We sell hobby and toy sets, and our shops ask for a beginner's folding camera quadcopter drone that travels in a coat pocket.
It is flown with our 2.4 GHz handset while the buyer's phone shows the picture.

1. Volume: 200,000 a year.
2. Power: one 3.7 V lithium cell, as our shipping approval covers. Budget 14 W in hover, with the camera running, for nine minutes a charge. On a full cell it must lift at least 1.5 times its weight.
3. Ready to fly, it weighs no more than 120 g.
4. Folded, with nothing taken off, it fits a case of 160 x 105 x 60 mm. Open, it spans no more than 310 mm across the blade tips in either direction.
5. It opens and folds by hand. The arms stay open in flight, and one that is struck should give way before it breaks. The buyer can change a blade with a small screwdriver.
6. The view is set by hand, anywhere from level to straight down. In the air the pilot can also switch to a view of the ground. The camera never touches the floor when the craft stands.
7. The battery comes out without tools and charges away from the craft, in under three hours, from a 5 V, 500 mA USB port with our micro-B lead.
8. Seen from above it looks like a sports car, with two white lights at the front. One button switches it on.
9. No wire shows outside.
10. A clip-on blade guard, to follow later, needs a hold under each rotor.
11. Use is dry, indoors or in light wind, at 0 to 40 °C.

We mould, stamp, turn and die cast, and have an assembly hall. Regular suppliers cover circuit boards, motors, cells, springs, printed parts, rubber and fasteners.

# The design

**Nine minutes from one small cell**

Flight time settles the rotors, so I start there. I take 98 g as the design mass, which is 0.96 N, or 0.24 N for each rotor. A 650 mAh cell at 3.7 V holds 2.4 Wh. At 14 W that lasts 10.3 minutes, so nine minutes uses 87% of it.

The simplest drive is a small rotor directly on each motor. At 55 mm diameter, the ideal hover power is 1.56 W a rotor. At 111 mm it is 0.77 W, because the larger disc moves more air more slowly. The small rotors would about double the motors' draw and leave less than six minutes. I choose 111 mm, which needs more torque and less speed than a small coreless motor gives, so there is a 5 to 1 gear.

The motor is a bought 8 x 16 mm brushed type. In hover the rotor needs an estimated 2.5 mN·m at 5,850 rpm. Through 5 to 1 at 88% that is 0.57 mN·m at the motor. At 0.63 mN·m/A, plus 0.15 A of friction, it draws 1.05 A. Back-EMF and winding take about 2.56 V, so four motors use 10.8 W, and 3.2 W remains for video, control and lamps.

At full throttle I expect 7,700 rpm. Thrust follows speed squared, so it is (7,700/5,850)² = 1.7 times the weight. The torque is then 4.3 mN·m, against 3.2 rated and 5.4 at the controller's 2.1 A limit. Full throttle is therefore for bursts.

**Two storeys of arms**

The open rotor centres are 169 mm apart across and 148 mm fore and aft. The arms measure 70 mm from hinge to rotor. The front pair folds rearward by 111° and the rear pair forward by 120°.

If all four arms lay on one level, a folded rear pod would reach 34.6 mm from the centreline. The front hinge would have to move out from 24 to about 39 mm, and at the same fold angle the folded craft would be about 122 mm wide. So I put the front arms 24 mm higher, and they close over the rear ones. A folded rear rotor then passes 1.3 mm under the deck.

Two storeys make height precious. An upright motor needs 16 mm of can, 5 mm of shaft and two walls, about 23 mm, where a lying one fits a pod whose top is at 14.2 mm. Twice the difference would take the craft from 54 to about 71 mm. So the motor lies along the arm, and an eight-tooth pinion drives a 40-tooth crown gear under the rotor. The pinion is acetal and the crown is greased nylon, at module 0.4. The rotor's steel shaft, 1.47 mm, runs in two bronze bushes.

One-piece rotors fail on length. Parked in line with the arms, they would reach from 86 mm ahead of centre to 85 mm behind it. I hinge each blade on a 3 mm post, 6.5 mm from the rotor axis, with 105° of swing each way. The front blades fold back along their arms. At full speed a blade of about 0.45 g pulls with some 8 N, so a cap holds the top of both posts. One screw holds the cap and frees both blades.

**A hinge that lets wires through and gives way**

The motor's leads must cross the fold unseen. I make the upper trunnion hollow, 6.5 mm outside and 4.7 mm inside, so that the plug passes through it and folding only twists the leads. Below, the knuckle is a cup on a fixed post. Full thrust of 0.42 N at 70 mm puts 3.5 N sideways on each of these bearings, which are 8.5 mm apart.

A separate spring at each hinge would mean 800,000 more pieces a year to place. Instead a leaf 12.5 mm long is moulded into the shell and rides on a cam of the knuckle. It is bent 0.4 mm at both ends of the swing and 1.05 mm on the crest. I estimate 55 mN·m, so the arm lets go at 55/70 = 0.8 N at the rotor. This works only in the folding direction; the other way the arm meets a solid stop.

**The body between nose and battery**

Three shells make the body. The belly carries the rear hinges, the video board and the ground camera. The chassis carries the front hinges and the flight board. The canopy is the car. A screwed bridge closes the front hinges, and two ears of the chassis close the rear ones.

The battery slides in from the tail on the tops of the belly's walls. Its cell weighs 14.1 g and is centred 30 mm behind the middle, which gives 423 g·mm. The camera and cradle, about 7 g at 58 mm ahead, give some 400, so they nearly balance.

The camera head turns by hand in a split cradle, where two squeezed O-rings hold it. A servo could tilt it in flight, but a second fixed camera in the belly gives the ground view with no moving part. The pilot sees one camera at a time.

**Moulds and wiring**

At 200,000 a year the shells, arms and covers are injection moulded in ABS, with walls of about 0.9 to 1 mm and draft of 0.5° to 2° on most faces. Their openings face the parting direction. Bearings that lie across it, as in the camera head and cradle, are split on their axis. The lenses are clear or yellow polycarbonate. The blades are polypropylene, which bends in a strike. The rotor shaft is headed, knurled at both ends and ground where it runs.

All four motors at their limit draw 8.4 A, and the electronics about 0.9 A more. The battery contacts, supply leads and supply plug are therefore a 10 A set. Motors have 1.25 mm pitch plugs, lamps and cameras 0.8 mm, so a motor's plug fits no lamp's or camera's socket. The charger sits in the battery module and gives 0.3 A.

**Closing it up**

Each arm takes one bush, the motor and the gear from below, and the other bush and the shaft with its hub from above; then it is covered. The belly takes the ground camera, the video board and the finished camera cradle. The rear arms go on their posts and the chassis drops over them. The front arms, bridge, flight board and lamps follow, then the button and grille. Four screws from below hold the canopy. Blades go on last, and the battery slides in. For service, once the battery is out, those four screws open the way to every motor plug.

**Check against the brief**

The model that follows still lacks two changes named below: the lighter mouldings and the yielding arms. It can't be released without both, nor before the guard's hold is settled.

- Volume: met in principle; the plastic pieces are moulded, and the rest are headed shafts, circuit boards and stock parts.
- Cell: met, one 3.7 V lithium cell.
- Handset and phone: the flight board has a 2.4 GHz radio and the video board a Wi-Fi module. The radio must speak the handset's protocol, which I still have to ask for, and the range with both working is to be tested.
- Hover power and nine minutes: missed at the 113 g found under mass, with 16.6 W and 8.7 minutes. At 98 g it would be 14 W and 87% of the cell by calculation; to be tested.
- Lift: 1.7 on a full cell by calculation at 98 g, but only about 1.5 at 113 g, which leaves no margin; to be tested. I expect about 1.4 on a low one.
- Mass: 98 g is the design figure. A rough sum of the pieces comes nearer 113 g, still under 120 g, but hover would then take about 16.6 W and a charge would last 8.7 minutes, which misses need 2. So 113 - 98 = 15 g must come out, mostly of the mouldings, which also restores the lift. They weigh some 70 g, beside 43 g of cell, motors, boards, leads and metal. Thinner walls alone fall short. Blades, hubs, caps and lenses, some 7 g, stay as they are, and 0.2 mm off every wall takes at most 0.2/0.9 = 22% of the other 63 g. That is 14 g, and really less, since posts, solid necks and screw bosses don't thin with the walls. How far each of these can shrink, and what the bought parts can give, has to be worked out. Walls of 0.7 mm are thin for ABS, and stiffness and filling are to be tested. To be weighed.
- Folded size: met, about 145 x 94 x 54 mm over the parked blades.
- Open span: met, about 280 x 259 mm.
- Arms: hand folding is met, at an estimated 0.8 N at the rotor. At full throttle the rotor's 4.3 mN·m turns its arm toward folding, against some 55 at the leaf, so by calculation the arms stay open. An arm gives way only to a knock in its folding direction; for other knocks that need is missed. Arms of toughened nylon instead of ABS would bend and spring back, but not surely before their hinges break. The hinge's bearings are 8.5 mm apart and the open stop acts some 8 mm from its axis, so hinge and stop feel a knock at the rotor, 70 mm out, about eightfold. A neck that bends first has to be worked out, and tried on moulded arms. Nylon is softer and swells a little in damp air, which may cost steadiness in flight, so that and the fits of hinge and gears are to be tested too. Holding and yielding forces are to be tested, also after storage, since the leaves stay slightly bent and ABS relaxes.
- Blade change: met, one screw a rotor.
- Camera: level to 90° down, and a ground view, are met. The O-rings are squeezed by 0.2 mm; their grip in flight is to be tested. With the arms open, the head clears the floor by 6 mm when level and by about 2.4 mm at the worst point of its tilt. Folded, the front legs stand some 34 mm behind the middle, and on these and the tail's feet alone the craft would tip forward onto the camera. So the belly has two more feet 33 mm ahead of the middle, as low as those at the tail, and the head keeps the same clearance; it is met there too. These feet stand more than 60° off the ground camera's axis, outside its view.
- Battery: it comes out without tools. With a stiff root the latch would need about 11 N at the thumb; the thin lid gives too, so its feel and life are to be tested. The module has its own micro-B socket, and its 0.3 A is within the port's 0.5 A. Charging takes 0.65/0.3 = 2.2 hours plus the final taper; to be tested.
- Looks, lights and button: met. The lamps shine up through the bonnet, so they show less from below.
- Hidden wires: met; the motors' leads cross inside the hollow trunnions, and the camera's inside its tilt axis.
- Guard: not shown yet. Two tabs, 1.2 mm high, stand under each pod and place a guard, but they taper and give a clip nothing to catch. They need an undercut, or the guard a clip that reaches over the pod's edge; that has to be worked out.
- Dry use at 0 to 40 °C: motor heat at the top of that range is to be tested. At 0 °C the cell gives less, so flight time and lift need a test there too. For light wind, the craft's drag has still to be worked out and set against its spare thrust. The charger works only from 0 to 45 °C at the cell.

design.py (build123d, millimetres) builds the pieces and their assembly, and ends with product, the parts list, where each made piece names the folder of its shop programs. Part 1 of 3:

FILE: design.py
"""Folding toy camera quadcopter: moulded shells, four folding arms, coreless motors on crown gears."""

import functools
import math

from build123d import *


WALL = 0.9  # of arms, deck and screw cups
CASE_WALL, BELLY_WALL, TUNNEL_WALL, CAMERA_WALL = 0.94, 0.92, 0.96, 1
DRAFT = 1
RIB_DRAFT = 0.6
PLAY = 0.2  # between mouldings that move or slip together
TOUCH = 0.02  # at a stop or in a cemented seat
SMALL, SMALL_PILOT, SMALL_CLEAR, SMALL_HEAD = 1.4, 1.1, 1.6, 3.0  # tapping screw 1.4, and its holes
LARGE, LARGE_PILOT, LARGE_CLEAR = 1.7, 1.35, 1.9  # tapping screw 1.7, and its holes
SMALL_BOSS, LARGE_BOSS = 3.2, 4.2

# Arms: x runs from the hinge along the beam, z from the underside of the cover
HINGE_X, HINGE_Y = 24, 39
FRONT_Z, REAR_Z = 31, 7
ARM_ANGLE = 31.5  # open, from abeam
FRONT_FOLD, REAR_FOLD = 111, 120
ARM_L, ARM_W, ARM_H = 70, 12, 12
NECK_W, NECK_L, NECK_Z = 8, 15.5, 5
BEAM_Y = (ARM_W - NECK_W) / 2  # the beam is flush with one side of the neck
RAMP = (12.5, 19)
KNUCKLE_D, KNUCKLE_Z, CUP_D = 9, 3.5, 6.6
KNUCKLE_TOP = 1.9  # the wall that carries the trunnion
TRUNNION_D, TRUNNION_H, TRUNNION_BORE = 6.5, 1.8, 4.7  # the motor's plug passes through the bore
POST_D, POST_H = 6.45, 2  # the knuckle's cup rides on this post
CAM_R, CAM_BASE, CAM_H, CAM_CREST = 5.6, 4.2, 4, 0.5  # detent cam, greased
CAM_FLANK = (-5.5, 8.5)  # its foot and its crest, in degrees from the nose of the spring when the arm is on its stop
TAB_L, TAB_TOP, TAB_BLOCK, TAB_SWING = 12.5, 11.2, 2, 5.2  # detent spring, the block at its root, and its swing in degrees
TAB_BUTTRESS = 5.5  # in front, the block runs out along the deck's rim
TAB_ROOT, TAB_TIP = (5.25, 7.15), (5.7, 6.8)  # its face and its back from the hinge: it tapers, so that it bends evenly
NOSE_R, NOSE_HALF, NOSE_FLANK, NOSE_ROUND = 4.55, 0.4, 0.65, 0.5  # the cam lifts the nose 0.4 at a stop and 1.05 on its crest
PLINTH = [(-3.2, 0), (4.15, 0), (4.15, 4.6), (2.6, 8), (-1.2, 8), (-3.2, 5.5)]  # under the knuckle
PLINTH_RIB = (-4.2, -3, -1.2)  # ties the post's foot to the block of the spring
SEAT_Z = 0.2  # underside of the floor below a hinge
POD_R, POD_SHIFT, POD_BACK, POD_BACK_W, POD_H = 10.7, 2, 8.2, 18.4, 12
LEDGE_Z, LEDGE_R, LEDGE_SHIFT = 9.4, 10.6, -0.8
POD_RIB_D, POD_RIB_ANGLE = 2.4, 42
POD_BAND, POD_GROOVE, POD_DIMPLE = (1.8, 0.4), (1.2, 0.4, 5), (1, 9.2, 28)  # width, height; width, depth, foot; size, radius, angle
LID_D, LID_Z, RING_D, RING_Z = 17.2, 13.6, 12.6, 14.2
TOWER_D, COLLAR_D, TOWER_Z = 4.8, 6.4, (5.7, 12.5)
COLLAR_Z, WELL_D = 14.1, 4.4  # the hub's neck runs in a well of the collar
LUG_X, LUG_Y, LUG_D, LUG_Z = 9.9, 7.3, 3.6, (4.5, 8.5)  # behind the rotor, beside the beam
ROOT_SCREW_X, LEG_SCREW_X = 24, 80.7
LEAD_WAY, LEG_PLATE = 2.6, 1.6  # between the neck's thick walls; the cover's thickness round a leg
COVER_LIPS = (31, 61, 1.3)  # from, to, height: they locate the cover and stiffen it under the motor
VENT_X, VENT_PITCH, VENT_Y, VENT = 12.7, 5.4, 2.9, (2.8, 1.3)
LEG_D, FOOT_D, LEG_SHIFT = 10.6, 5.6, 3.6
CLIP, CLIP_AT = (4.2, 1.2, 1.2), (-1.2, 9.1)  # the tabs under a pod that take a propeller guard

# Drive
MOTOR_D, MOTOR_L, MOTOR_SHAFT, MOTOR_E, MOTOR_NOSE = 8, 16, 1, 5, 3
MOTOR_X, MOTOR_Z = 10.5, 6.5  # the can's face behind the rotor; its axis
SADDLES = (4.9, 10.3)  # behind the can's face
MOTOR_PAD = (4, 4, 2.1)  # silicone, squeezed by a quarter: it holds the hot can up in the arm's saddles, and against turning
# An acetal pinion on a greased nylon crown; backlash and tip room hold with the rotor lifted by its thrust, as it is drawn
MODULE, PINION_TEETH, GEAR_TEETH, PRESSURE_ANGLE, SHIFT, BACKLASH = 0.4, 8, 40, 20, 0.3, 0.14
PINION_TIP, PINION_AT, TIP_ROOM = 2.1, 1.3, 0.16
BORE_FLOOR = 0.7  # pinion, crown and hub have blind bores, and are pressed on until the shaft's end meets the floor
PINION_L = MOTOR_E - PINION_AT + BORE_FLOOR
PINION_ROOT = MODULE * (PINION_TEETH / 2 - 1.25 + SHIFT)
GEAR_FACE = (7.6, 8.8)  # radii of the crown's teeth
GEAR_Z, GEAR_HUB_D, GEAR_HUB_H, GEAR_WEB_Z, GEAR_WEB = 2, 3.4, 3.58, 1.3, 0.8
GEAR_WINDOWS, GEAR_WINDOW_D, GEAR_WINDOW_R, GEAR_ROOM = 5, 4.4, 4.8, 18.4
BUSH_BORE, BUSH_D, BUSH_L = 1.5, 3, 2
SHAFT_D, SHAFT_L, SHAFT_END = 1.47, 14.4, (1.3, 3.05)  # the lower end is thinner, so that its knurl passes the bushes
SHAFT_Z = GEAR_Z + BORE_FLOOR
HUB_BORE, GEAR_BORE = 1.45, 1.28  # on knurls
PINION_BORE = 0.96  # on the motor's smooth shaft, as tight as its maker asks

# Rotor: z runs from the underside of the hub
HUB_Z = 12.8  # on the arm; the shaft's length between the floors of hub and crown leaves 0.2 of end float
HUB_GRIP = SHAFT_Z + SHAFT_L - HUB_Z
HUB_L, HUB_W, HUB_NECK_D = 19.6, 7.2, 4.6
HUB_PLATE, BLADE_GAP, CAP_T = (4.3, 5.6), 2.3, 1.8
CAP_Z = HUB_PLATE[1] + BLADE_GAP
CAP_SINK = 0.8
PIVOT_R, PIVOT_D = 6.5, 3
ROOT_R, ROOT_T, ROOT_L, TONGUE_L = 3.2, 2, 4.5, 9.6
BLADE_SWING = 105
BLADE_L, TIP_SWEEP, TIP_CORNERS = 49, 1.4, (2.4, 1.2)
TRAILING_EDGE = 0.3
# Share of the chord, and of the thickness there; the section stays full until near its trailing edge so that it fills
AEROFOIL = [(0.03, 0.6), (0.12, 0.95), (0.3, 1), (0.6, 1), (0.8, 0.98), (0.92, 0.86)]
BLADE = [  # along the span; leading and trailing edge across; their heights; camber; thickness
    (4.2, -2.9, 2.9, 0.3, -0.4, 0.1, 1.0),
    (7, -5.2, 5.8, 0.4, -1.8, 0.3, 0.95),
    (11, -6.4, 7.8, 0.8, -3.3, 0.6, 0.9),
    (15, -6.3, 8.0, 1.0, -3.9, 0.7, 0.9),
    (23, -5.8, 6.6, 0.9, -3.5, 0.7, 0.85),
    (35, -5.0, 5.0, 0.4, -2.7, 0.5, 0.8),
    (BLADE_L, -4.1, 4.0, -0.1, -2.1, 0.3, 0.8),
]

# Body: the nose points to -y
SKIN, FAIRING_WALL = 1, 1.3  # the canopy's wall; on the fairings it is measured level
RIB = 1.1  # at the root of lips and ribs
NOSE_RIM, ARCH_RIM, WAIST_RIM = 40.7, FRONT_Z + ARM_H + 0.3, 35
ARCH = (-47.8, -15)  # the canopy clears the front arms here
TAIL_Y, CANOPY_END = 51, 48
PLAN = [(11, -71.8, 40), (26.5, -65, 10), (29.6, -57.5, 14), (30.7, -44, 30), (30.4, -30, 12), (18.6, -15.5, 8), (17.1, -4, 30),
        (17.1, CANOPY_END, 6)]
PLAN_DRAFT = 2
BONNET_X = (0, 7, 13, 17, 21, 25, 28, 32)
BONNET = [  # y, and the height of bonnet, wings and haunches at each BONNET_X
    (-74, 41.8, 41.6, 41.6, 42.2, 42.2, 41.2, 39.6, 36),
    (-70, 43.9, 43.6, 43.4, 44.2, 44.4, 43.4, 41.8, 38),
    (-63, 45.8, 45.6, 45.2, 46.4, 47.0, 46.2, 44.5, 40.4),
    (-55, 47.6, 47.4, 47.2, 48.4, 49.4, 48.7, 46.4, 41.6),
    (-47, 49.4, 49.2, 48.6, 49.4, 51.0, 50.5, 47.8, 42.2),
    (-39, 50.2, 50.0, 49.3, 49.8, 51.4, 50.9, 48.2, 42.6),
    (-31, 50.0, 49.8, 49.0, 49.0, 50.4, 49.7, 47.2, 42.0),
    (-23, 49.0, 48.8, 48.0, 47.4, 47.8, 46.2, 43.8, 39),
    (-14, 47.5, 47.3, 46.4, 45.4, 43.8, 41.2, 38.5, 34),
    (0, 46.0, 45.8, 44.9, 43.2, 40.4, 37, 34, 30),
    (18, 44.5, 44.4, 43.8, 41.6, 38.2, 34.5, 31.5, 27.5),
    (35, 43.0, 42.9, 42.4, 39.4, 35.8, 32.5, 29.5, 25.5),
    (43, 40.0, 39.9, 39.5, 37.6, 34.8, 31.5, 28.5, 24.5),
    (51, 36.4, 36.3, 36.1, 35.4, 33.5, 30.5, 27.5, 23.5),
]
CABIN_X = (0, 5, 9, 12, 14, 15.8)
CABIN = [
    (-46, 47.0, 46.7, 45.9, 44.8, 43.6, 42),
    (-38, 50.9, 50.6, 49.7, 48.4, 46.9, 44.6),
    (-30, 52.5, 52.3, 51.6, 50.4, 48.9, 46.4),
    (-21, 52.9, 52.6, 51.7, 50.3, 48.4, 45.4),
    (-10, 51.7, 51.3, 50.3, 48.4, 46.2, 43.2),
    (5, 49.2, 48.9, 47.9, 45.8, 43.6, 40.6),
    (20, 46.5, 46.3, 45.5, 43.7, 41.6, 38.6),
    (31, 44.2, 44.0, 43.4, 41.9, 39.9, 37.1),
    (39, 40.0, 39.8, 39.2, 38.2, 36.8, 34.6),
]
SEAM = [(9.8, -67.8, 5), (12.6, -57, 10), (16.2, -48, 8), (16.8, -33, 0)]  # round the bonnet
SEAM_W, SEAM_DEPTH = 0.5, 0.25
SCOOP = [(8, -55, 1.5), (11, -49.8, 0.6)]
SCOOP_FLOOR = (47.6, 48.0)  # at its front and rear
ROOF, ROOF_DEPTH = [(6.4, -15, 3), (7.6, 27, 1.5)], 0.2  # the sunk panel round the button and behind it
LAMP = [(14.3, -64.9, 0.3), (23, -61.9, 2), (25.7, -56, 5), (25.5, -45.9, 0.5), (19.4, -53.8, 5)]
INDICATOR = [(17.9, -52.4, 0.4), (25.1, -44, 2), (24, -33, 1.2), (20.8, -33.6, 1.2)]
INDICATOR_RIBS, INDICATOR_PITCH = 5, 3
LENS_FLANGE, LENS_T = 0.6, 1.05
BUTTON_Y, BUTTON = -11, (10.4, 5.6)
BUTTON_BORE, BUTTON_GRIP, BUTTON_EARS, BUTTON_EARS_Z = 3.7, 5.5, (13, 2.6), 3.3
EAR_Z, EAR_T = REAR_Z + ARM_H + PLAY, 1.6  # the plate that carries a rear arm's trunnion
FAIRING = [  # over each rear hinge: height, and the outline there
    (EAR_Z + EAR_T, [(10, 27.5), (23.5, 31.5), (29, 36), (28.8, 42.5), (25.8, 51), (10, 51)]),
    (27.5, [(10, 29), (20, 32.4), (23.4, 36), (23, 41), (19.4, 47.5), (10, 49)]),
    (37, [(10, 33.5), (14, 35), (15.8, 37), (15.6, 40.5), (14, 43.5), (10, 45)]),
]
SKIRT = (29.3, 43)  # the canopy's wall comes down behind each fairing
LOUVRES = [((17.9, 35.6), (21.2, 37.2)), ((18.2, 33.4), (22.8, 35.6))]
DECK_Z, LIP_Z = 31.2, 33.2
DECK_TOP = DECK_Z + WALL
WAIST = 16  # half the width of the body beside the battery
GRILLE_IN, GRILLE_T, GRILLE_END, GRILLE_CORE = 1.3, 1.4, -50, -59
BUMPER = (28.3, 30.2)  # half the width of the nose below and above
GRILLE_MOUTH = (26.4, 23.6)  # half its width below and above
CELL_PITCH, CELL_RIB, CELL_DEPTH, CELL_ROWS = 2.4, 0.6, 0.5, 3
DIVIDERS, DIVIDER_STUD, GRILLE_BAR = (-12, 0, 12), (1.3, 34.4), 1.4  # the stud's size and height; the frame over the mouth
CHEEK, CHEEK_Z = [(27, -62.5), (29.7, -58.5, 3), (30, GRILLE_END), (27, GRILLE_END)], (36.3, 37.4)  # a ledge on each flank
NUBS = [(17.2, -68), (21.4, -66.1)]

# Camera: x runs along the tilt axis, which is the origin
TILT_Y, TILT_Z, TILT = -60, 14.2, 90
HEAD_W, HEAD_H, HEAD_R, HEAD_FRONT, HEAD_BACK = 23.4, 16.4, 4.6, 9.6, 7
LENS_X, LENS_D, LENS_PAD = -4.2, 5.2, (9.6, 10.6)
FORK_X, BARREL_R, FORK_BACK, BAR_FRONT = (12.3, 20.4), 6.1, 14.8, 11
PIVOT_TUBE, PIVOT_BORE, PIVOT_END, FINGER_END = 5, 3, 15.7, 17.9
ORING_BORE, ORING_CORD, ORING_X, ORING_SEAT = 5, 1, 14, 6.6
FORK_SCREW, FORK_LIP = (15.3, 7.6), (12, 13.6)
HEAD_SCREW_X = 5.6
SENSOR = (8, 2.6)  # camera module: side and thickness of its sensor block
OPTIC = ((6.2, 2.2), (5, 1.6))  # and its two lens barrels
STEM_W, STEM_H, FLANGE_W = 10, 8, 16  # the cradle's stem in the belly's front wall
MOUNT_SCREW, MOUNT_EAR, MOUNT_H = (7.2, 19.6), 3.8, 5.4  # two screws clamp both halves of the cradle on the belly

# Belly
BELLY_Z, BELLY_FRONT, BELLY_NOSE, BELLY_TAPER = 5.3, -45, 12.1, (-24, -13)
BULKHEAD_Y, RAIL_X, RIM_T = -11.1, 14.1, 1.2  # the battery slides on the tops of the side walls; a rim carries the chassis
SHOULDER = [(13.5, 22.2), (20.6, 22.2, 1.5), (24.4, 32.2, 3), (29, 36, 1.5), (28.8, 42.5, 1.5), (25.8, 51, 1.5), (13.5, 51)]
SHOULDER_SCREW, SPIGOT = (22.3, 46.9), (3.4, 0.8)  # the ear is screwed on a ribbed boss behind its arm, whose spigot enters it
SHOULDER_STOP = 1.6  # the back of the open stop, from the hinge
SHOULDER_DOWEL, DOWEL_D, SHOULDER_CORE = (18, 24.8), 2.4, (2.2, 5.6)  # and pinned ahead of it; the hollow under the boss
LONG_SCREW, TAIL_SCREW, BRIDGE_SCREW_X, CUP_FLOOR = (6, -33), (8, 35), 11, 1.2
FRONT_STOP, REAR_STOP = (19.5, 23), (TAB_L, TAB_L + TAB_BLOCK)  # the folded stops, from their hinges
FOOT, FEET_AT = (1.4, 9), [(12, 41), (10.2, -33)]  # the front pair keeps the camera off the floor when the arms are folded
VENT_SLOT, VENT_SLOT_PITCH = 2.2, 3.2
# Rows of slots in the floor: count, y, length
BELLY_VENTS = [(3, -40, 5.5), (3, -15, 4), (7, -4, 10), (7, 11.6, 13.6), (5, 21.4, 3.6), (7, 28, 7), (3, 35.5, 5.6), (7, 44, 9)]
PLUG_GUSSET = 4.2  # takes the push of the battery's contacts
DOWN_CAMERA_Y, CABLE_GATE = -23, (5.5, 12)
# Windows in the deck: width, from, to
DECK_WINDOWS = [(13, -43, -37), (7.4, -35.5, -30.5), (8, 31.5, 38), (22, -28.5, -14.5), (18, -9, 8.5), (27.4, 10.5, 30), (22, 39.5, 44)]
NOSE_VENTS = (9, -54, 14)  # under the nose: count, y, length
STOP_SCREW, STOP_CORE = (1.5, 8.3), (3, 7)  # in each front arm's open stop, from its hinge; the hollow under it
TIE, TIE_Z = 1.2, 37  # a low wall ties each of these stops to the deck's rim; the lamp's leads pass over it
BRIDGE = [(6, -2), (9, -3.3, 2), (17, -3.3, 2), (22.4, -5.6, 2), (22.4, -10.9, 2.5), (28.2, -10.9, 2.5), (28.9, 4.9, 4.6), (21, 4.9, 4),
          (17, 3.3, 2), (9, 3.3, 2), (6, 2)]
BRIDGE_T = 1.6

# Battery module: z runs from its underside
PACK_Z, PACK_H, PACK_W, PACK_Y, PACK_SPLIT = 19, 12, 29.3, (-9, 58), 6.5
LATCH_W, LATCH_T, LATCH_Y, BARB_Y, BARB_H, LATCH_PRESS = 12.5, 1.7, (36, 55.9), 48.6, 1.2, 6.4
BARB_L, BARB_LAND, BARB_PLAY, LATCH_STROKE = 2.2, 0.2, 0.3, 2.4
PACK_VENTS, PACK_VENT, PACK_VENT_AT = (5, 2.5), (1.3, 7), (-2.6, -0.6)  # count and pitch, size, middle: above and below the charger
POUCH = (25, 42, 7)
POUCH_Y, TAPE_T = 9, 0.5
CHARGE_BOARD, CHARGE_Y, CHARGE_Z = (26.8, 11.6, 0.8), -1.9, 2
BLADE_PITCH = 2.54  # of the battery's two contacts

# Boards
FLIGHT_BOARD, FLIGHT_Y, FLIGHT_Z = (28, 46, 0.8), -6.5, 34.6
FLIGHT_SCREWS, FLIGHT_PEGS = [(-11.3, -5.5), (11.3, 12)], [(11.8, -5.5), (-11.8, 12)]  # on the board, as are the next places
MOTOR_SOCKETS = [(10.4, -14.5), (-10.4, -14.5), (10.4, 19.8), (-10.4, 19.8)]
LAMP_SOCKETS, LINK_SOCKET = [(9, -19.8), (-9, -19.8)], (0, -19.8)
SUPPLY_AT, BAROMETER, AERIAL = (0, -14.2), (-6.5, 2.6), (0, 21)
FLIGHT_PROP, PROP_D = (0, -17), 2.2  # backs the board where its plugs are pushed in
VIDEO_BOARD, VIDEO_Y, VIDEO_Z = (23.6, 32, 0.8), 8, 8.7
VIDEO_SCREWS, VIDEO_PEGS = [(-8.6, -5.2), (8.6, -5.2)], [(-9.6, 13.2), (9.6, 13.2)]
VIDEO_SOCKETS = [(-7.8, -12.8), (0, -12.8), (7.8, -12.8)]  # nose camera, downward camera, flight board
CHARGE_PEGS, CELL_PADS, THERMISTOR_PAD = [(-11, -3.2), (6, 3.6)], [(-2.3, 3.7), (2.3, 3.7)], (-5.8, 4.1)
CHARGE_HOLDS, CHARGE_LAMP, PEG_D = [(-11.5, 3.6), (6, -3.8)], (-10.4, 0.2), 1.5
SOCKET_PITCH, SOCKET, PLUG_H = 1.25, (3, 3.2, 4.2), 5.4  # 1.25 mm wire-to-board series: length beyond the pins, width, height
FINE_PITCH, FINE_SOCKET, FINE_PLUG_H = 0.8, (3, 2, 1.75), 2.3  # JST SUR for lamps and cameras: no motor's or link's plug mates with it
SERIES, FINE_SERIES = (SOCKET_PITCH, SOCKET, 1, PLUG_H), (FINE_PITCH, FINE_SOCKET, 0.5, FINE_PLUG_H)  # each with its socket's floor
POWER_SOCKET, POWER_PLUG, USB = (7, 6, 3.6), (8, 5.2, 6), (5.6, 7.5, 2.6)  # USB: micro-B receptacle
SUPPLY_SOCKET, SUPPLY_PITCH, SUPPLY_PLUG_H = (6.6, 3.4, 4.6), 3.2, 6.4  # two 1 mm banana contacts in a keyed housing
SWITCH_H, SWITCH_TRAVEL, PLUNGER_D = 9.5, 0.25, 3.5
LAMP_AT, LAMP_YAW, LAMP_PITCH = (20.1, -53.8, 42.9), 20, 40  # each lamp aims up through its lens, which bends the beam ahead
LAMP_D, LAMP_L, LAMP_GAP, LAMP_SADDLE = 3, 5.15, 0.25, (5, 2.1, 3.6)  # the saddle's width, and its faces ahead of the lamp's foot
LEAD, LAMP_LEAD, POWER_LEAD, CAMERA_LEAD, AERIAL_L = 0.7, 0.4, 1.5, 0.9, 31


def sin(degrees):
    return math.sin(math.radians(degrees))


def cos(degrees):
    return math.cos(math.radians(degrees))


def tan(degrees):
    return math.tan(math.radians(degrees))


def outline(corners):
    """A closed wire through corners (x, y) or (x, y, radius)."""
    spots = [Vector(c[0], c[1]) for c in corners]
    ends, edges = [], []
    for k, corner in enumerate(corners):
        at, radius = spots[k], corner[2] if len(corner) > 2 else 0
        back, on = (spots[k - 1] - at).normalized(), (spots[(k + 1) % len(spots)] - at).normalized()
        half = math.acos(max(-1, min(1, back.dot(on)))) / 2
        reach = radius / math.tan(half)
        ends.append((at + back * reach, at + (back + on).normalized() * (radius / math.sin(half) - radius) if radius else None,
                     at + on * reach))
    for k, (start, middle, end) in enumerate(ends):
        if (start - ends[k - 1][2]).length > 1e-6:
            edges.append(Edge.make_line(ends[k - 1][2], start))
        if middle is not None:
            edges.append(Edge.make_three_point_arc(start, middle, end))
    return Wire(edges)


def flipped(corners, x=1, y=1):
    return [(c[0] * x, c[1] * y, *c[2:]) for c in corners]


def both(half):
    """The corners of an outline that is symmetric about x = 0."""
    return [*half, *flipped(half, -1)[::-1]]


def rect(x0, x1, y0, y1, radius=0):
    return [(x0, y0, radius), (x1, y0, radius), (x1, y1, radius), (x0, y1, radius)]


def pad(width, length, radius=0, x=0, y=0):
    return rect(x - width / 2, x + width / 2, y - length / 2, y + length / 2, radius)


def stroke(a, b, width):
    """A slot with round ends from a to b."""
    way = Vector(b[0] - a[0], b[1] - a[1]).normalized() * (width / 2)
    return [(p[0] + s * way.X - t * way.Y, p[1] + s * way.Y + t * way.X, width / 2)
            for p, s, t in ((a, -1, -1), (b, 1, -1), (b, 1, 1), (a, -1, 1))]


def prism(shape, z0, z1, draft=DRAFT, inset=0):
    """An outline, true at z0 and moved in by inset, drawn to z1; it narrows on the way by its draft."""
    wire = shape if isinstance(shape, Wire) else outline(shape)
    if inset:
        wire = wire.offset_2d(-inset, kind=Kind.INTERSECTION)
    way = Vector(0, 0, z1 - z0)
    solid = Solid.extrude(Face(wire).translate((0, 0, z0)), way)
    if draft:
        sides = [f for f in solid.faces() if abs(f.normal_at().Z) < 0.5]
        solid = solid.draft(sides, Plane((0, 0, z0), z_dir=way.normalized()), draft)
    return solid


def peg(x, y, z0, z1, d, draft=DRAFT, tip=None):
    """A round boss or hole of diameter d at z0, drawn to z1."""
    tip = d - 2 * abs(z1 - z0) * tan(draft) if tip is None else tip
    at = Plane((x, y, z0), z_dir=(0, 0, z1 - z0))
    return Solid.make_cylinder(d / 2, abs(z1 - z0), at) if tip == d else Solid.make_cone(d / 2, tip / 2, abs(z1 - z0), at)


def mouth(x, y, z, d, way, size=0.3):
    """The lead-in of a bore that is entered at z and runs along way."""
    return peg(x, y, z, z + way * (size + 0.1), d + 2 * size, tip=d - 0.2)


def across(profile, x0, x1):
    """A side profile (y, z), drawn across the body."""
    return Plane.YZ * prism(profile, x0, x1, 0)


def along(profile, y0, y1, draft=0, inset=0):
    """A front profile (x, z), true at y0 and drawn to y1."""
    return Plane.XZ * prism(profile, -y0, -y1, draft, inset)


def rod(y, z, x0, x1, d):
    return Plane.YZ * peg(y, z, x0, x1, d, 0)


def pair(*solids):
    """Features of the left side with their images on the right."""
    return [*solids, *(s.mirror(Plane.YZ) for s in solids)]


def between(rows, at):
    """The row at a place between the given ones, on curves that pass through them and never overshoot."""
    k = max(0, min(sum(r[0] <= at for r in rows) - 1, len(rows) - 2))
    rate = lambda i: [(b - a) / (rows[i + 1][0] - rows[i][0]) for a, b in zip(rows[i], rows[i + 1])]
    slope = lambda i: [2 * p * q / (p + q) if p * q > 0 else 0 for p, q in zip(rate(max(i - 1, 0)), rate(min(i, len(rows) - 2)))]
    h = rows[k + 1][0] - rows[k][0]
    t = (at - rows[k][0]) / h
    return [at, *((1 + 2 * t) * (1 - t) ** 2 * a + t * (1 - t) ** 2 * h * p + t * t * (3 - 2 * t) * b + t * t * (t - 1) * h * q
                  for a, b, p, q in list(zip(rows[k], rows[k + 1], slope(k), slope(k + 1)))[1:])]


def steps(first, last, count):
    return [first + (last - first) * k / (count - 1) for k in range(count)]


def moved_in(corners, depth):
    """The sharp corners of an anticlockwise outline, moved in by depth."""
    spots, out = [Vector(c[0], c[1]) for c in corners], []
    for k, at in enumerate(spots):
        a, b = ((q - p).normalized().rotate(Axis.Z, 90) for p, q in ((spots[k - 1], at), (at, spots[(k + 1) % len(spots)])))
        out.append(tuple(at + (a + b) * (depth / (1 + a.dot(b))))[:2])
    return out


def box(x0, x1, y0, y1, z0, z1):
    return prism(rect(x0, x1, y0, y1), z0, z1, 0)


def softened(solid, side, radius):
    """The solid with the edges of its top (1) or bottom (-1) rounded."""
    return solid.fillet(radius, solid.faces().sort_by(Axis.Z)[-1 if side > 0 else 0].edges())


@functools.cache
def panel(name, depth=0):
    """All that lies under the bonnet's or the cabin's skin, or under a face depth below it."""
    stations, rows, count, floor = {"bonnet": (BONNET_X, BONNET, 27, 15), "cabin": (CABIN_X, CABIN, 18, 28)}[name]
    height = lambda x, y: between([(-stations[1], (r := between(rows, y))[2]), *zip(stations, r[1:])], abs(x))[1]
    slant = lambda x, y: math.hypot(1, (height(x + 1, y) - height(x - 1, y)) / 2, (height(x, y + 1) - height(x, y - 1)) / 2)
    sunk = lambda x, y: height(x, y) - depth * slant(x, y)
    wires = []
    for y in steps(rows[0][0], rows[-1][0], count):
        top = [Vector(x, y, sunk(x, y)) for x in steps(-stations[-1], stations[-1], 23 if name == "bonnet" else 15)]
        below = [top[-1], Vector(top[-1].X, y, floor), Vector(top[0].X, y, floor), top[0]]
        wires.append(Wire([Edge.make_spline(top, parameters=list(range(len(top)))),
                           *(Edge.make_line(a, b) for a, b in zip(below, below[1:]))]))
    return Solid.make_loft(wires)


def plan(z0, z1, inset=0):
    """The body's outline between two heights; it is true at the waist's rim."""
    return prism(both(PLAN), z0, z1, PLAN_DRAFT, inset + (z0 - WAIST_RIM) * tan(PLAN_DRAFT))


def hull(depth=0):
    """The canopy's outer body, or what lies a depth inside it."""
    return (panel("bonnet", depth) + panel("cabin", depth)) & plan(WAIST_RIM - 2 * depth, 56, depth)


def fairing(depth=0):
    """The fairing over the left rear hinge, or what lies a depth inside it."""
    wires = [outline([(*c, 1.5 - depth / 2 if 0 < k < 5 else 0) for k, c in enumerate(moved_in(corners, depth))]).translate((0, 0, z))
             for z, corners in FAIRING]
    return Solid.make_loft(wires, ruled=True)


def under_arches():
    """All below the canopy's rim ahead of the waist."""
    return across([(-90, 0), (-90, NOSE_RIM), (ARCH[0] - 0.2, NOSE_RIM), (ARCH[0], ARCH_RIM), (ARCH[1], ARCH_RIM),
                   (ARCH[1] + 0.5, WAIST_RIM - 1), (ARCH[1] + 0.5, 0)], -60, 60)


def waist(inset=0):
    """The body's outline from the fairings' lower edge up to the canopy's rim."""
    return plan(FAIRING[0][0], WAIST_RIM, inset)


def canopy_bosses():
    return [(s * x, y, z) for (x, y), z in ((LONG_SCREW, DECK_TOP), (TAIL_SCREW, FLIGHT_Z)) for s in (1, -1)]


def louvres():
    return pair(*(prism(stroke(a, b, 1), FAIRING[0][0] + 2, WAIST_RIM - 0.3, -DRAFT) & box(WAIST + 1.3, 40, 0, 60, 0, 60)
                  for a, b in LOUVRES))


def scoop():
    front, rear = SCOOP[0][1], SCOOP[1][1]
    rise = (SCOOP_FLOOR[1] - SCOOP_FLOOR[0]) / (rear - front)
    return prism(both(SCOOP), 45, 52,
                 0) & across([(front - 3, SCOOP_FLOOR[0] - 3 * rise), (rear + 3, SCOOP_FLOOR[1] + 3 * rise), (rear + 3, 52),
                              (front - 3, 52)], -20, 20)


def under_scoop():
    """The wall under the bonnet's scoop."""
    (_, front, _), (half, rear, _) = SCOOP
    low, high = SCOOP_FLOOR
    return across([(front, low - 0.9), (front + 0.6, low - 1.2), (rear + 1, high - 1.05), (rear + 2.2, high + 0.1), (rear, high),
                   (front + 1, low - 0.3)], -half - 0.6, half + 0.6)


def make_canopy():
    seam = prism(both(SEAM), 40, 55, 0, -SEAM_W / 2) - prism(both(SEAM), 40, 55, 0, SEAM_W / 2) - box(-30, 30, SEAM[-1][1] - 1, 0, 0, 60)
    with BuildPart() as canopy:
        add(hull())
        add(under_arches(), mode=Mode.SUBTRACT)
        add((waist() - waist(1)) & prism(rect(-30, 30, *SKIRT), WAIST_RIM, FAIRING[0][0], RIB_DRAFT))
        add(pair((fairing() & prism(rect(WAIST + 0.2, 40, 0, 60), WAIST_RIM + 2, 0, RIB_DRAFT)) - waist()))
        add(hull(SKIN), mode=Mode.SUBTRACT)
        add(under_scoop())
        add(pair(fairing(FAIRING_WALL) & box(WAIST - 2, 40, 0, 60, 0, WAIST_RIM + 1)), mode=Mode.SUBTRACT)
        # Screw bosses
        add([peg(x, y, z, 54, SMALL_BOSS, -RIB_DRAFT) & panel("cabin" if y < 0 else "bonnet", SKIN / 2) for x, y, z in canopy_bosses()])
        add([peg(x, y, z, z + 5.8, SMALL_PILOT, 0) for x, y, z in canopy_bosses()], mode=Mode.SUBTRACT)
        add([mouth(x, y, z, SMALL_PILOT, 1, 0.15) for x, y, z in canopy_bosses()], mode=Mode.SUBTRACT)
        add([seam - panel("bonnet", SEAM_DEPTH), prism(both(ROOF), 40, 55, 0) - panel("cabin", ROOF_DEPTH), scoop()], mode=Mode.SUBTRACT)
        add([*pair(prism(LAMP, 42, 55, 0), prism(INDICATOR, 44, 55, 0)), *louvres()], mode=Mode.SUBTRACT)
        with BuildSketch(Plane.XY.offset(45)):
            with Locations((0, BUTTON_Y)):
                SlotOverall(*(v + 2 * PLAY for v in BUTTON))
        extrude(amount=10, mode=Mode.SUBTRACT)
    return canopy.part


def lamp_notch(more=0):
    """The room of the lamp's dome under its lens."""
    half = LAMP_D / 2 + LAMP_GAP + more
    return lamp_place(1) * box(-half, half, -2 * half, half - LAMP_GAP, 0, LAMP_L + LAMP_GAP + more)


def make_lens(shape, side, ribs=0):
    """A lens lies flush in its window, and is cemented by a flange under the skin."""
    with BuildPart() as lens:
        add(prism(shape, 40, 55, 0, -LENS_FLANGE) & panel("bonnet", SKIN + 2 * TOUCH))
        add(prism(shape, 40, 55, 0, 0.08) & panel("bonnet"))
        add(panel("bonnet", SKIN + LENS_T), mode=Mode.SUBTRACT)
        for k in range(ribs):
            y = shape[0][1] + 3.2 + k * INDICATOR_PITCH
            add(prism(stroke((15, y - 1), (28, y + 1), 0.9), 42, 55, 0) - panel("bonnet", 0.5), mode=Mode.SUBTRACT)
        if not ribs:
            add(lamp_notch(), mode=Mode.SUBTRACT)
        if side < 0:
            mirror(about=Plane.YZ, mode=Mode.REPLACE)
    return lens.part


def make_headlamp_lens_left():
    return make_lens(LAMP, 1)


def make_headlamp_lens_right():
    return make_lens(LAMP, -1)


def make_indicator_lens_left():
    return make_lens(INDICATOR, 1, INDICATOR_RIBS)


def make_indicator_lens_right():
    return make_lens(INDICATOR, -1, INDICATOR_RIBS)


def button_crown(depth):
    """All that lies a depth under the button's top, which slopes as the cabin does."""
    top = between(CABIN, BUTTON_Y)[1] + 0.1 - FLIGHT_Z - FLIGHT_BOARD[2] - SWITCH_H
    slope = math.degrees(math.atan((between(CABIN, BUTTON_Y + 2)[1] - between(CABIN, BUTTON_Y - 2)[1]) / 4))
    return Pos(0, 0, top - depth) * Rot(slope, 0, 0) * box(-10, 10, -10, 10, -20, 0)


def make_power_button():
    """Its origin is the top of the switch's plunger, on which it rests. Two ears under the canopy keep it in, and its sleeve meets
    the switch's body after twice the travel."""
    low, ears = -BUTTON_GRIP, BUTTON_EARS_Z
    with BuildPart() as button:
        add(softened(prism(pad(*BUTTON, BUTTON[1] / 2), ears, 10) & button_crown(0), 1, 0.6))
        add([prism(pad(*BUTTON_EARS, 0.5), ears, ears + 1), peg(0, 0, low, ears, BUTTON_BORE + 2, -0.5)])
        add([peg(0, 0, 0, low, BUTTON_BORE, -0.5), mouth(0, 0, low, BUTTON_BORE + 0.1, 1, 0.2),
             peg(0, 0, 0, 10, PLUNGER_D - 1.1) & button_crown(1.1)], mode=Mode.SUBTRACT)
    return button.part


def bumper(inset=0):
    """The nose below the canopy: its flanks lean in toward the lip."""
    rate = (BUMPER[1] - BUMPER[0]) / (NOSE_RIM - DECK_Z)
    flanks = along(both([(BUMPER[0] - 6 * rate, DECK_Z - 6), (BUMPER[1] + 8 * rate, NOSE_RIM + 8)]), ARCH[0], -80, 2, inset)
    return plan(DECK_Z - 1, NOSE_RIM + 3, inset) & flanks


def grille_cells():
    rise, middle = CELL_PITCH * cos(30), (LIP_Z + NOSE_RIM - GRILLE_BAR / 2) / 2
    half = lambda z: GRILLE_MOUTH[0] + (GRILLE_MOUTH[1] - GRILLE_MOUTH[0]) * (z - LIP_Z) / (NOSE_RIM - LIP_Z)
    spots = [((k + row % 2 / 2) * CELL_PITCH, middle + row * rise) for row in range(-(CELL_ROWS // 2), CELL_ROWS // 2 + 1)
             for k in range(-12, 12)]
    return [(x, z) for x, z in spots if abs(x) < half(z) - CELL_PITCH / 2 and min(abs(x - d) for d in DIVIDERS) > 0.5]


def grille_hollow():
    """Both flanks are cored from behind, between the lips that lie under the canopy and on the deck."""
    return bumper(GRILLE_IN) & along(rect(-40, 40, LIP_Z + RIB, NOSE_RIM - RIB), GRILLE_END, GRILLE_CORE, DRAFT)


def make_grille():
    low, high, r = LIP_Z + 0.1, NOSE_RIM - 0.1, (CELL_PITCH - CELL_RIB) / 2 / cos(30)
    band = lambda x0, x1, z0, z1: along(rect(x0, x1, z0, z1), GRILLE_END, -80, 0.55)
    opening = along(both([(GRILLE_MOUTH[0] + 0.4, low - 1), (GRILLE_MOUTH[1], high - GRILLE_BAR)]), GRILLE_END, -80, -DRAFT, 0.2)
    with BuildPart() as grille:
        add(bumper(GRILLE_IN) & band(-40, 40, DECK_TOP, NOSE_RIM + 1))
        cells = [along([(x + r * sin(a), z + r * cos(a)) for a in range(0, 360, 60)], GRILLE_END, -80) for x, z in grille_cells()]
        add(Part(cells) - bumper(GRILLE_IN + CELL_DEPTH), mode=Mode.SUBTRACT)
        add((bumper() & band(-40, 40, low, high)) - opening)
        add([bumper(0.4) & box(x - 0.4, x + 0.4, -80, GRILLE_END, low + 0.2, high - 0.5) for x in DIVIDERS])
        add([bumper() & stud(x, DIVIDER_STUD[1], GRILLE_END, -80, DIVIDER_STUD[0], 0) for x in DIVIDERS])
        add(pair(prism(CHEEK, low, high, 0) & band(0, 40, *CHEEK_Z)))
        add([bumper(GRILLE_IN + GRILLE_T), grille_hollow()], mode=Mode.SUBTRACT)
    return grille.part


def at_hinge(end, *solids):
    """Features drawn about a hinge, with y away from the body's middle, put at both front (-1) or rear (1) hinges."""
    turned = solids if end > 0 else [s.mirror(Plane.XZ) for s in solids]
    return pair(*(s.translate((HINGE_X, end * HINGE_Y, REAR_Z if end > 0 else FRONT_Z)) for s in turned))


def beside_arm(heading, side, span=0):
    """All that lies beyond one side of an arm, a span along it, when the arm has that heading: what a stop is cut from."""
    low = NECK_Z * min(1, max(0, (RAMP[1] - span) / (RAMP[1] - RAMP[0])))
    reach = TOUCH + (ARM_W - NECK_W / 2 if span > NECK_L else NECK_W / 2 - low * tan(DRAFT) - (low + WALL - SEAT_Z) * tan(RIB_DRAFT))
    return prism(flipped(rect(-30, 30, reach, 30), 1, side), SEAT_Z, 20, RIB_DRAFT).rotate(Axis.Z, heading)


def detent_slot():
    back, front, nose = -TAB_ROOT[1] - 1, PLINTH_RIB[0], 1 - NOSE_R
    return prism([(back, -TAB_L), (front, -TAB_L), (front, -2), (nose, -1.2), (nose, 2), (front, 3), (back, 3)], SEAT_Z, KNUCKLE_Z, 0)


def detent_spring(fold):
    """A leaf that stands over a slot and is fast at its far end; its nose fills what the arm's swing leaves of the cam's gap."""
    (face, back), root, end = TAB_TIP, -TAB_L - 0.5, NOSE_HALF + CAM_R * sin(fold - FRONT_FOLD)
    nose = [(-face, -NOSE_HALF - NOSE_FLANK), (-NOSE_R, -NOSE_HALF, NOSE_ROUND), (-NOSE_R, end, NOSE_ROUND), (-face, end + NOSE_FLANK)]
    return prism([(-TAB_ROOT[1], root), (-TAB_ROOT[0], root), *nose, (-back, end + NOSE_FLANK)], SEAT_Z, TAB_TOP, 0.5)


def hinge_post():
    seat, top = KNUCKLE_Z - 0.1, KNUCKLE_Z + POST_H
    pin, tip = peg(0, 0, seat, top - 0.3, POST_D, 0), peg(0, 0, top - 0.3, top, POST_D, 45)
    (inner, narrow, wide), block = PLINTH_RIB, -TAB_L - TAB_BLOCK / 2
    rib = prism([(inner, block), (narrow, block), (wide, -POST_D / 2), (inner, 0)], SEAT_Z, KNUCKLE_Z - 0.3)
    return peg(0, 0, SEAT_Z, seat, KNUCKLE_D - 0.4).fuse(pin, tip, rib)


def post_core():
    return peg(0, 0, SEAT_Z, KNUCKLE_Z + POST_H - WALL, POST_D - 2 * WALL)


def folded_stop(fold, span, wall_x, top):
    block = prism(rect(wall_x - HINGE_X - 0.6, 0, -span[1], -span[0]), SEAT_Z, top, RIB_DRAFT)
    return block & beside_arm(ARM_ANGLE - fold, -1, span[1])


def open_stop(block):
    """What is left of a block beside the open arm and its cam, on a plinth that ties it to the post's foot."""
    plinth = prism(PLINTH, SEAT_Z, KNUCKLE_Z - 0.3)
    return ((block & beside_arm(ARM_ANGLE, 1)) - peg(0, 0, SEAT_Z, 20, 2 * CAM_R + 0.5, -RIB_DRAFT)) + plinth


def bridge_screws():
    """From the middle of the bridge: one screw inboard of each hinge, and one that ties the top of its stop."""
    return both([(BRIDGE_SCREW_X, 0), (HINGE_X + STOP_SCREW[0], -STOP_SCREW[1])])


def on_board(spots, y):
    return [(p[0], p[1] + y) for p in spots]


def board_seats(screws, pegs, floor, z, thickness):
    return [*(peg(x, y, z, floor, SMALL_BOSS, -DRAFT) for x, y in screws), *(peg(x, y, z, floor, PEG_D + 1.1, -DRAFT) for x, y in pegs),
            *(peg(x, y, z, z + thickness + 0.4, PEG_D, 3) for x, y in pegs)]


def lamp_place(side):
    x, y, z = LAMP_AT
    return Pos(side * x, y, z) * Rot(0, 0, side * LAMP_YAW) * Rot(90 - LAMP_PITCH, 0, 0)


def lamp_saddle():
    """A post whose sloping top is grooved for the left lamp; the lamp's flange stops on its back."""
    width, back, front = LAMP_SADDLE
    post = prism(rect(-width / 2, width / 2, -front, -back, 0.4), LAMP_AT[2] + LAMP_D, DECK_TOP, -0.5)
    above = [box(-9, 9, -0.5, 9, -9, 9), peg(0, 0, 0, 9, LAMP_D + 2 * TOUCH, 0), peg(0, 0, 0, 1 + TOUCH, LAMP_D + 1, 0)]
    return (Pos(*LAMP_AT[:2]) * Rot(0, 0, LAMP_YAW) * post).cut(*(lamp_place(1) * room for room in above))


def behind_bulkhead(gap=0):
    """All behind the belly's bulkhead and above its rear walls."""
    return prism(rect(-50, 50, BULKHEAD_Y + gap - (50 - DECK_Z) * tan(RIB_DRAFT), 80), 50, EAR_Z, RIB_DRAFT)


def tunnel(inset=0):
    return prism(rect(inset - WAIST, WAIST - inset, BULKHEAD_Y - 1, TAIL_Y + 3 * inset), EAR_Z,
                 DECK_TOP - min(inset, WALL)) & behind_bulkhead(0.1 - inset)


def make_chassis():
    edge, ear = WAIST - 0.25, HINGE_Y - KNUCKLE_D
    strip, block = HINGE_X + PLINTH_RIB[1] + 0.1, TAB_L + TAB_BLOCK - HINGE_Y
    floor = both([(BUMPER[0], -80), (BUMPER[0], -HINGE_Y + 4, 4), (strip + 1.2, -ear, 2), (strip, block + 0.5, 1), (edge, block + 1.5),
                  (edge, BULKHEAD_Y + 1)])
    rim = both([(edge - 0.05, GRILLE_END + 0.1), (edge - 0.05, CANOPY_END - 1.3, 4.7)])
    front, seat = -GRILLE_END - 0.1 - HINGE_Y, FRONT_Z + ARM_H + PLAY
    stop = open_stop(prism(rect(-1.6, BUMPER[0] - HINGE_X, 3, front), SEAT_Z, ARM_H + PLAY, RIB_DRAFT))
    tie = prism(rect(WAIST - HINGE_X - 0.6, 0, front - TIE, front), SEAT_Z, TIE_Z - FRONT_Z, RIB_DRAFT)
    wall, face = WAIST - HINGE_X - 0.6, -TAB_ROOT[0]
    root = prism([(wall, -TAB_L - TAB_BUTTRESS), (face, -TAB_L - TAB_BLOCK), (face + 1.2, -TAB_L), (wall, -TAB_L)],
                 SEAT_Z, TAB_TOP, RIB_DRAFT)
    screws, pegs = on_board(FLIGHT_SCREWS, FLIGHT_Y), on_board(FLIGHT_PEGS, FLIGHT_Y)
    with BuildPart() as chassis:
        add(plan(DECK_Z, LIP_Z) & prism(floor, DECK_Z, LIP_Z))
        add([bumper(GRILLE_IN - 0.1) & box(-40, 40, -80, GRILLE_END + 0.1, DECK_TOP, 50), box(-40, 40, GRILLE_END, 0, DECK_TOP, 50)],
            mode=Mode.SUBTRACT)
        add(pair(*(peg(x, y, DECK_Z, DECK_Z - 1.2, 1.8, 12) for x, y in NUBS)))
        add([tunnel(), *pair(prism(SHOULDER, EAR_Z, EAR_Z + EAR_T, 0))])
        add(tunnel(TUNNEL_WALL), mode=Mode.SUBTRACT)
        # From here on all is inside the body
        walls = prism(rim, DECK_TOP, FRONT_Z + ARM_H, 0.5) - prism(rim, DECK_TOP, FRONT_Z + ARM_H, -0.5, RIB + 0.05)
        add(walls.cut(prism(rect(-30, 30, ARCH[1], 60), WAIST_RIM + 0.8, 50, -DRAFT),
                      prism(rect(RIB + 0.1 - edge, edge - RIB - 0.1, -60, -HINGE_Y), DECK_TOP, 50, -0.5),
                      prism(rect(-30, 30, -60, ARCH[0] + 3), TIE_Z, 50, -DRAFT),
                      prism(rect(-30, 30, HINGE_Y - 2, HINGE_Y + 2), DECK_TOP, 50, -DRAFT)))
        add(at_hinge(-1, hinge_post(), folded_stop(FRONT_FOLD, FRONT_STOP, WAIST, LIP_Z - FRONT_Z), stop, tie, root))
        add(at_hinge(-1, detent_slot(), post_core(), peg(*STOP_SCREW, SEAT_Z, STOP_CORE[1], STOP_CORE[0])), mode=Mode.SUBTRACT)
        add(at_hinge(-1, detent_spring(FRONT_FOLD)))
        add([prism(pad(RIB, 8, 0, x, -66), DECK_TOP, LIP_Z + 3) & plan(DECK_TOP, 40, GRILLE_IN + GRILLE_T + 0.1) for x in DIVIDERS])
        add(pair(lamp_saddle(), peg(BRIDGE_SCREW_X, -HINGE_Y, seat, DECK_TOP, SMALL_BOSS, -RIB_DRAFT),
                 peg(*TAIL_SCREW, FLIGHT_Z, DECK_TOP, SMALL_HEAD + 2 * CASE_WALL, -DRAFT),
                 prism(pad(RIB, 6, 0, BELLY_NOSE - BELLY_WALL - RIB / 2, -HINGE_Y), DECK_Z, DECK_Z - 1.2, 4)))
        add(board_seats(screws, pegs, DECK_TOP, FLIGHT_Z, FLIGHT_BOARD[2]))
        add(prism(rect(PLAY - STEM_W / 2, STEM_W / 2 - PLAY, BELLY_FRONT - 0.15, BELLY_FRONT + 1.05), DECK_Z,
                  TILT_Z + STEM_H / 2 + 0.05, 0.5))
        add(prism(rect(-2.9, 2.9, BULKHEAD_Y - RIB, BULKHEAD_Y), DECK_Z, power_plug_z() + POWER_PLUG[2] / 2 + 0.05, 0.5))
        add(pair(peg(HINGE_X, HINGE_Y, EAR_Z, EAR_Z + EAR_T, TRUNNION_D + 0.15, 0),
                 mouth(HINGE_X, HINGE_Y, EAR_Z, TRUNNION_D + 0.15, 1, 0.2), peg(*LONG_SCREW, DECK_Z, DECK_TOP, SMALL_CLEAR, 0),
                 peg(*TAIL_SCREW, DECK_Z, FLIGHT_Z - 1.1, SMALL_HEAD), peg(*TAIL_SCREW, DECK_Z, FLIGHT_Z, SMALL_CLEAR, 0)),
            mode=Mode.SUBTRACT)
        add(pair(peg(*SHOULDER_SCREW, EAR_Z, EAR_Z + EAR_T, LARGE_CLEAR, 0), peg(*SHOULDER_DOWEL, EAR_Z, EAR_Z + EAR_T, DOWEL_D + 0.1, 0),
                 peg(*SHOULDER_SCREW, EAR_Z, EAR_Z + SPIGOT[1], SPIGOT[0] + 0.1, 0)), mode=Mode.SUBTRACT)
        add([peg(x, y - HINGE_Y, seat, seat - 4.2, SMALL_PILOT, 0) for x, y in bridge_screws()], mode=Mode.SUBTRACT)
        add([peg(x, y, DECK_Z, FLIGHT_Z, SMALL_PILOT, 0) for x, y in screws], mode=Mode.SUBTRACT)
        with BuildSketch(Plane.XY.offset(DECK_Z)):
            for width, y0, y1 in DECK_WINDOWS:
                with Locations((0, (y0 + y1) / 2)):
                    RectangleRounded(width, y1 - y0, 1.5)
            with Locations((0, NOSE_VENTS[1])):
                with GridLocations(VENT_SLOT_PITCH, 0, NOSE_VENTS[0], 1):
                    SlotOverall(NOSE_VENTS[2], VENT_SLOT, rotation=90)
            with Locations((0, BARB_Y + BARB_PLAY)):
                Rectangle(LATCH_W + 1, BARB_L, align=(Align.CENTER, Align.MAX))
        extrude(amount=WALL, mode=Mode.SUBTRACT)
        (x, y), (_, y0, y1) = on_board([FLIGHT_PROP], FLIGHT_Y)[0], DECK_WINDOWS[3]
        add([box(x - PROP_D / 2 - 0.2, x + PROP_D / 2 + 0.2, y0, y1, DECK_Z, DECK_TOP), peg(x, y, FLIGHT_Z, DECK_TOP, PROP_D, -DRAFT)])
    return chassis.part


def make_hinge_bridge():
    """Holds the trunnions of both front arms and props their stops."""
    with BuildPart() as bridge:
        add(prism(both(BRIDGE), 0, BRIDGE_T, 3))
        with Locations((0, 0, BRIDGE_T)):
            with GridLocations(2 * HINGE_X, 0, 2, 1):
                Hole(TRUNNION_D / 2 + 0.075)
            with Locations(*bridge_screws()):
                Hole(SMALL_CLEAR / 2)
        add(pair(mouth(HINGE_X, 0, 0, TRUNNION_D + 0.15, 1, 0.25)), mode=Mode.SUBTRACT)
        add(pair(prism(pad(WALL, 4, 0, BRIDGE_SCREW_X - SMALL_BOSS / 2 - WALL / 2 - 0.1), 0, -1.2, 5)))
    return bridge.part


def tub(wall=0):
    corners = both([(BELLY_NOSE, BELLY_FRONT, 2), (BELLY_NOSE, BELLY_TAPER[0], 6), (RAIL_X, BELLY_TAPER[1], 4), (RAIL_X, TAIL_Y, 2)])
    return softened(prism(corners, DECK_Z, BELLY_Z + wall, inset=wall - (DECK_Z - EAR_Z) * tan(DRAFT)), -1, 1.6 - wall)


def power_plug_z():
    return PACK_Z + CHARGE_Z + CHARGE_BOARD[2] + POWER_SOCKET[2] / 2


def belly_notch(x0, x1, y, z):
    return prism(rect(x0, x1, y - 1.6, y + 1.6), z, DECK_Z + 1, -RIB_DRAFT)


def stem_notch():
    return belly_notch(-STEM_W / 2 - 0.05, STEM_W / 2 + 0.05, BELLY_FRONT, TILT_Z - STEM_H / 2)


def pack_mouth():
    return box(WALL - WAIST + 0.2, WAIST - WALL - 0.2, BULKHEAD_Y + 1, 70, PACK_Z - 0.05, 40)

def shoulder_wall():
    """About the left rear hinge: its floor, the wall behind its arm, and the two bosses under the ear, ribbed to walls and stops."""
    corners = [(x - HINGE_X, y - HINGE_Y, *r) for x, y, *r in SHOULDER]
    (x, y), pin = ((p[0] - HINGE_X, p[1] - HINGE_Y) for p in (SHOULDER_SCREW, SHOULDER_DOWEL))
    top, inner, rear = EAR_Z - REAR_Z, corners[0][0], TAIL_Y - HINGE_Y
    block = prism(corners, SEAT_Z, top, RIB_DRAFT)
    room = prism(corners, SEAT_Z + WALL, top, -RIB_DRAFT, WALL + 0.25)
    wall = (block - room) & beside_arm(ARM_ANGLE, 1) & prism(rect(inner, 20, y - TIE / 2, 20), SEAT_Z, top, RIB_DRAFT)
    stop = open_stop(block & prism(rect(SHOULDER_STOP, 20, 3, 20), SEAT_Z, top, RIB_DRAFT))
    webs = rect(inner, SHOULDER_STOP + 0.5, y - TIE / 2, y + TIE / 2), rect(x - TIE / 2, x + TIE / 2, y, rear - 0.5)
    ribs = [prism(web, SEAT_Z, top, RIB_DRAFT) for web in webs]
    bosses = [peg(x, y, top, SEAT_Z, LARGE_BOSS, -RIB_DRAFT), peg(*pin, top, SEAT_Z, DOWEL_D + 0.6, -RIB_DRAFT)]
    lining = prism(rect(inner, RAIL_X - HINGE_X + 0.12, corners[0][1], y), SEAT_Z, top, 0.5)
    return prism(corners, SEAT_Z, SEAT_Z + WALL, RIB_DRAFT).fuse(wall, stop, lining, *ribs, *bosses)


def dowel(x, y, d, height):
    """A pin on a rear shoulder, with its lead-in; the chassis's ear drops over it."""
    return peg(x, y, EAR_Z, EAR_Z + height - 0.25, d, 0), peg(x, y, EAR_Z + height - 0.25, EAR_Z + height, d, 45)


def belly_cups():
    """The place and the top of the cups for the shell's screws and for the cradle's."""
    return (LONG_SCREW, DECK_Z), ((MOUNT_SCREW[0], TILT_Y + MOUNT_SCREW[1]), TILT_Z - STEM_H / 2)


def make_belly():
    floor, screws, pegs = BELLY_Z + BELLY_WALL, on_board(VIDEO_SCREWS, VIDEO_Y), on_board(VIDEO_PEGS, VIDEO_Y)
    (mount_x, mount_y), mount_z = belly_cups()[1]
    with BuildPart() as belly:
        add(tub())
        add(at_hinge(1, shoulder_wall(), hinge_post(), folded_stop(REAR_FOLD, REAR_STOP, RAIL_X, EAR_Z - REAR_Z)))
        add(pair(prism(rect(RAIL_X - 0.5, WAIST, BULKHEAD_Y - BELLY_WALL / 2, SHOULDER[0][1]), EAR_Z, EAR_Z - RIM_T),
                 prism(rect(RAIL_X - 0.5, WAIST, BULKHEAD_Y - RIB, BULKHEAD_Y + 0.5), DECK_Z, EAR_Z - RIM_T, 0.5)))
        add(tub(BELLY_WALL), mode=Mode.SUBTRACT)
        add(prism(rect(-20, 20, BULKHEAD_Y - BELLY_WALL, BULKHEAD_Y), DECK_Z, BELLY_Z, -RIB_DRAFT) & tub(WALL / 2))
        add([behind_bulkhead(), pack_mouth()], mode=Mode.SUBTRACT)
        gusset = rect(POWER_PLUG[0] / 2 + 0.25, POWER_PLUG[0] / 2 + 0.25 + WALL, BULKHEAD_Y - PLUG_GUSSET, BULKHEAD_Y - WALL / 2)
        add(pair(prism(gusset, power_plug_z() + 1, floor - 0.2, -0.5)))
        add(pair(*(prism(pad(*FOOT, 0.5, *spot), BELLY_Z + WALL / 2, 0, 2) for spot in FEET_AT),
                 prism(rect(mount_x - RIB / 2, mount_x + RIB / 2, BELLY_FRONT, mount_y), mount_z, floor - 0.2, -0.5) & tub(WALL / 2),
                 *(peg(*spot, top, BELLY_Z + WALL / 2, SMALL_HEAD + 2 * BELLY_WALL, -0.5) for spot, top in belly_cups())))
        add(pair(*dowel(*SHOULDER_SCREW, *SPIGOT), *dowel(*SHOULDER_DOWEL, DOWEL_D, EAR_T - 0.1)))
        add(at_hinge(1, detent_slot(), post_core()), mode=Mode.SUBTRACT)
        add(at_hinge(1, detent_spring(REAR_FOLD)))
        add(board_seats(screws, pegs, floor, VIDEO_Z, VIDEO_BOARD[2]))
        fence = pad(SENSOR[0] + 0.1, SENSOR[0] + 0.1, 0, 0, DOWN_CAMERA_Y)
        add(prism(fence, floor + 4.2, floor, -DRAFT, -RIB) - prism(fence, floor + OPTIC[0][1], floor + 5, -DRAFT)
            - peg(0, DOWN_CAMERA_Y, floor, floor + 5, OPTIC[0][0] + 0.3, 0))
        add([stem_notch(), belly_notch(-3.05, 3.05, BULKHEAD_Y, power_plug_z() - POWER_PLUG[2] / 2),
             *pair(belly_notch(*CABLE_GATE, BULKHEAD_Y, VIDEO_Z + 7)), belly_notch(-1.2, 1.2, BULKHEAD_Y, VIDEO_Z + 7)], mode=Mode.SUBTRACT)
        for (x, y), top in belly_cups():
            add(pair(peg(x, y, top - CUP_FLOOR, BELLY_Z, SMALL_HEAD, -0.5), peg(x, y, top, top - CUP_FLOOR, SMALL_CLEAR, 0)),
                mode=Mode.SUBTRACT)
        add(pair(peg(*SHOULDER_SCREW, EAR_Z + SPIGOT[1], EAR_Z - 5.2, LARGE_PILOT, 0),
                 peg(*SHOULDER_SCREW, REAR_Z + SEAT_Z, REAR_Z + SHOULDER_CORE[1], SHOULDER_CORE[0])), mode=Mode.SUBTRACT)
        add([peg(x, y, VIDEO_Z, BELLY_Z, SMALL_PILOT, 0) for x, y in screws], mode=Mode.SUBTRACT)
        with BuildSketch(Plane.XY.offset(BELLY_Z)):
            with Locations((0, DOWN_CAMERA_Y)):
                Circle(OPTIC[1][0] / 2 + 0.1)
            with Locations(*both([TAIL_SCREW])):
                Circle(2.4)
            for count, y, length in BELLY_VENTS:
                with Locations((0, y)):
                    with GridLocations(VENT_SLOT_PITCH, 0, count, 1):
                        SlotOverall(length, VENT_SLOT, rotation=90)
        extrude(amount=BELLY_WALL, mode=Mode.SUBTRACT)
    return belly.part


def pod_outline():
    """Round at the front, and running back to the beam on two tangents."""
    x, half = ARM_L + POD_SHIFT, POD_BACK_W / 2
    back = POD_BACK + POD_SHIFT
    angle = math.degrees(math.atan2(half, -back) - math.acos(POD_R / math.hypot(back, half)))
    touch = [(x + POD_R * cos(angle), BEAM_Y + s * POD_R * sin(angle)) for s in (1, -1)]
    straight = [touch[1], (x - back, BEAM_Y - half), (x - back, BEAM_Y + half), touch[0]]
    return Wire([Edge.make_three_point_arc(touch[0], (x + POD_R, BEAM_Y), touch[1]),
                 *(Edge.make_line(a, b) for a, b in zip(straight, straight[1:]))])


def pod_bands():
    """A raised band runs up each back corner of the pod."""
    (width, height), x, half = POD_BAND, ARM_L - POD_BACK, POD_BACK_W / 2
    return [[(x, BEAM_Y + s * (half - 0.5)), (x + width, BEAM_Y + s * (half - 0.5)), (x + width, BEAM_Y + s * (half + height + 0.3), 0.3),
             (x, BEAM_Y + s * (half + height), 0.3)] for s in (1, -1)]


def gear_room():
    return peg(ARM_L, BEAM_Y, TOWER_Z[0], WALL, GEAR_ROOM, -RIB_DRAFT)


def beam_outline(start=0, fillet=1.5):
    side, inner, end = -NECK_W / 2, ARM_W - NECK_W / 2, ARM_L - POD_BACK + 3
    return [(start, side), (end, side), (end, inner), (NECK_L + 1.5, inner), (NECK_L, -side, fillet), (start, -side)]


def under_arm(lift=0, start=-8):
    """All below the arm's underside, which ramps up to the neck; or below a face lift above it."""
    slide = lift * tan(math.degrees(math.atan2(NECK_Z, RAMP[1] - RAMP[0])) / 2)
    return along([(start, -40), (start, NECK_Z + lift), (RAMP[0] + slide, NECK_Z + lift), (RAMP[1] + slide, lift), (110, lift), (110, -40)],
                 -50, 50)
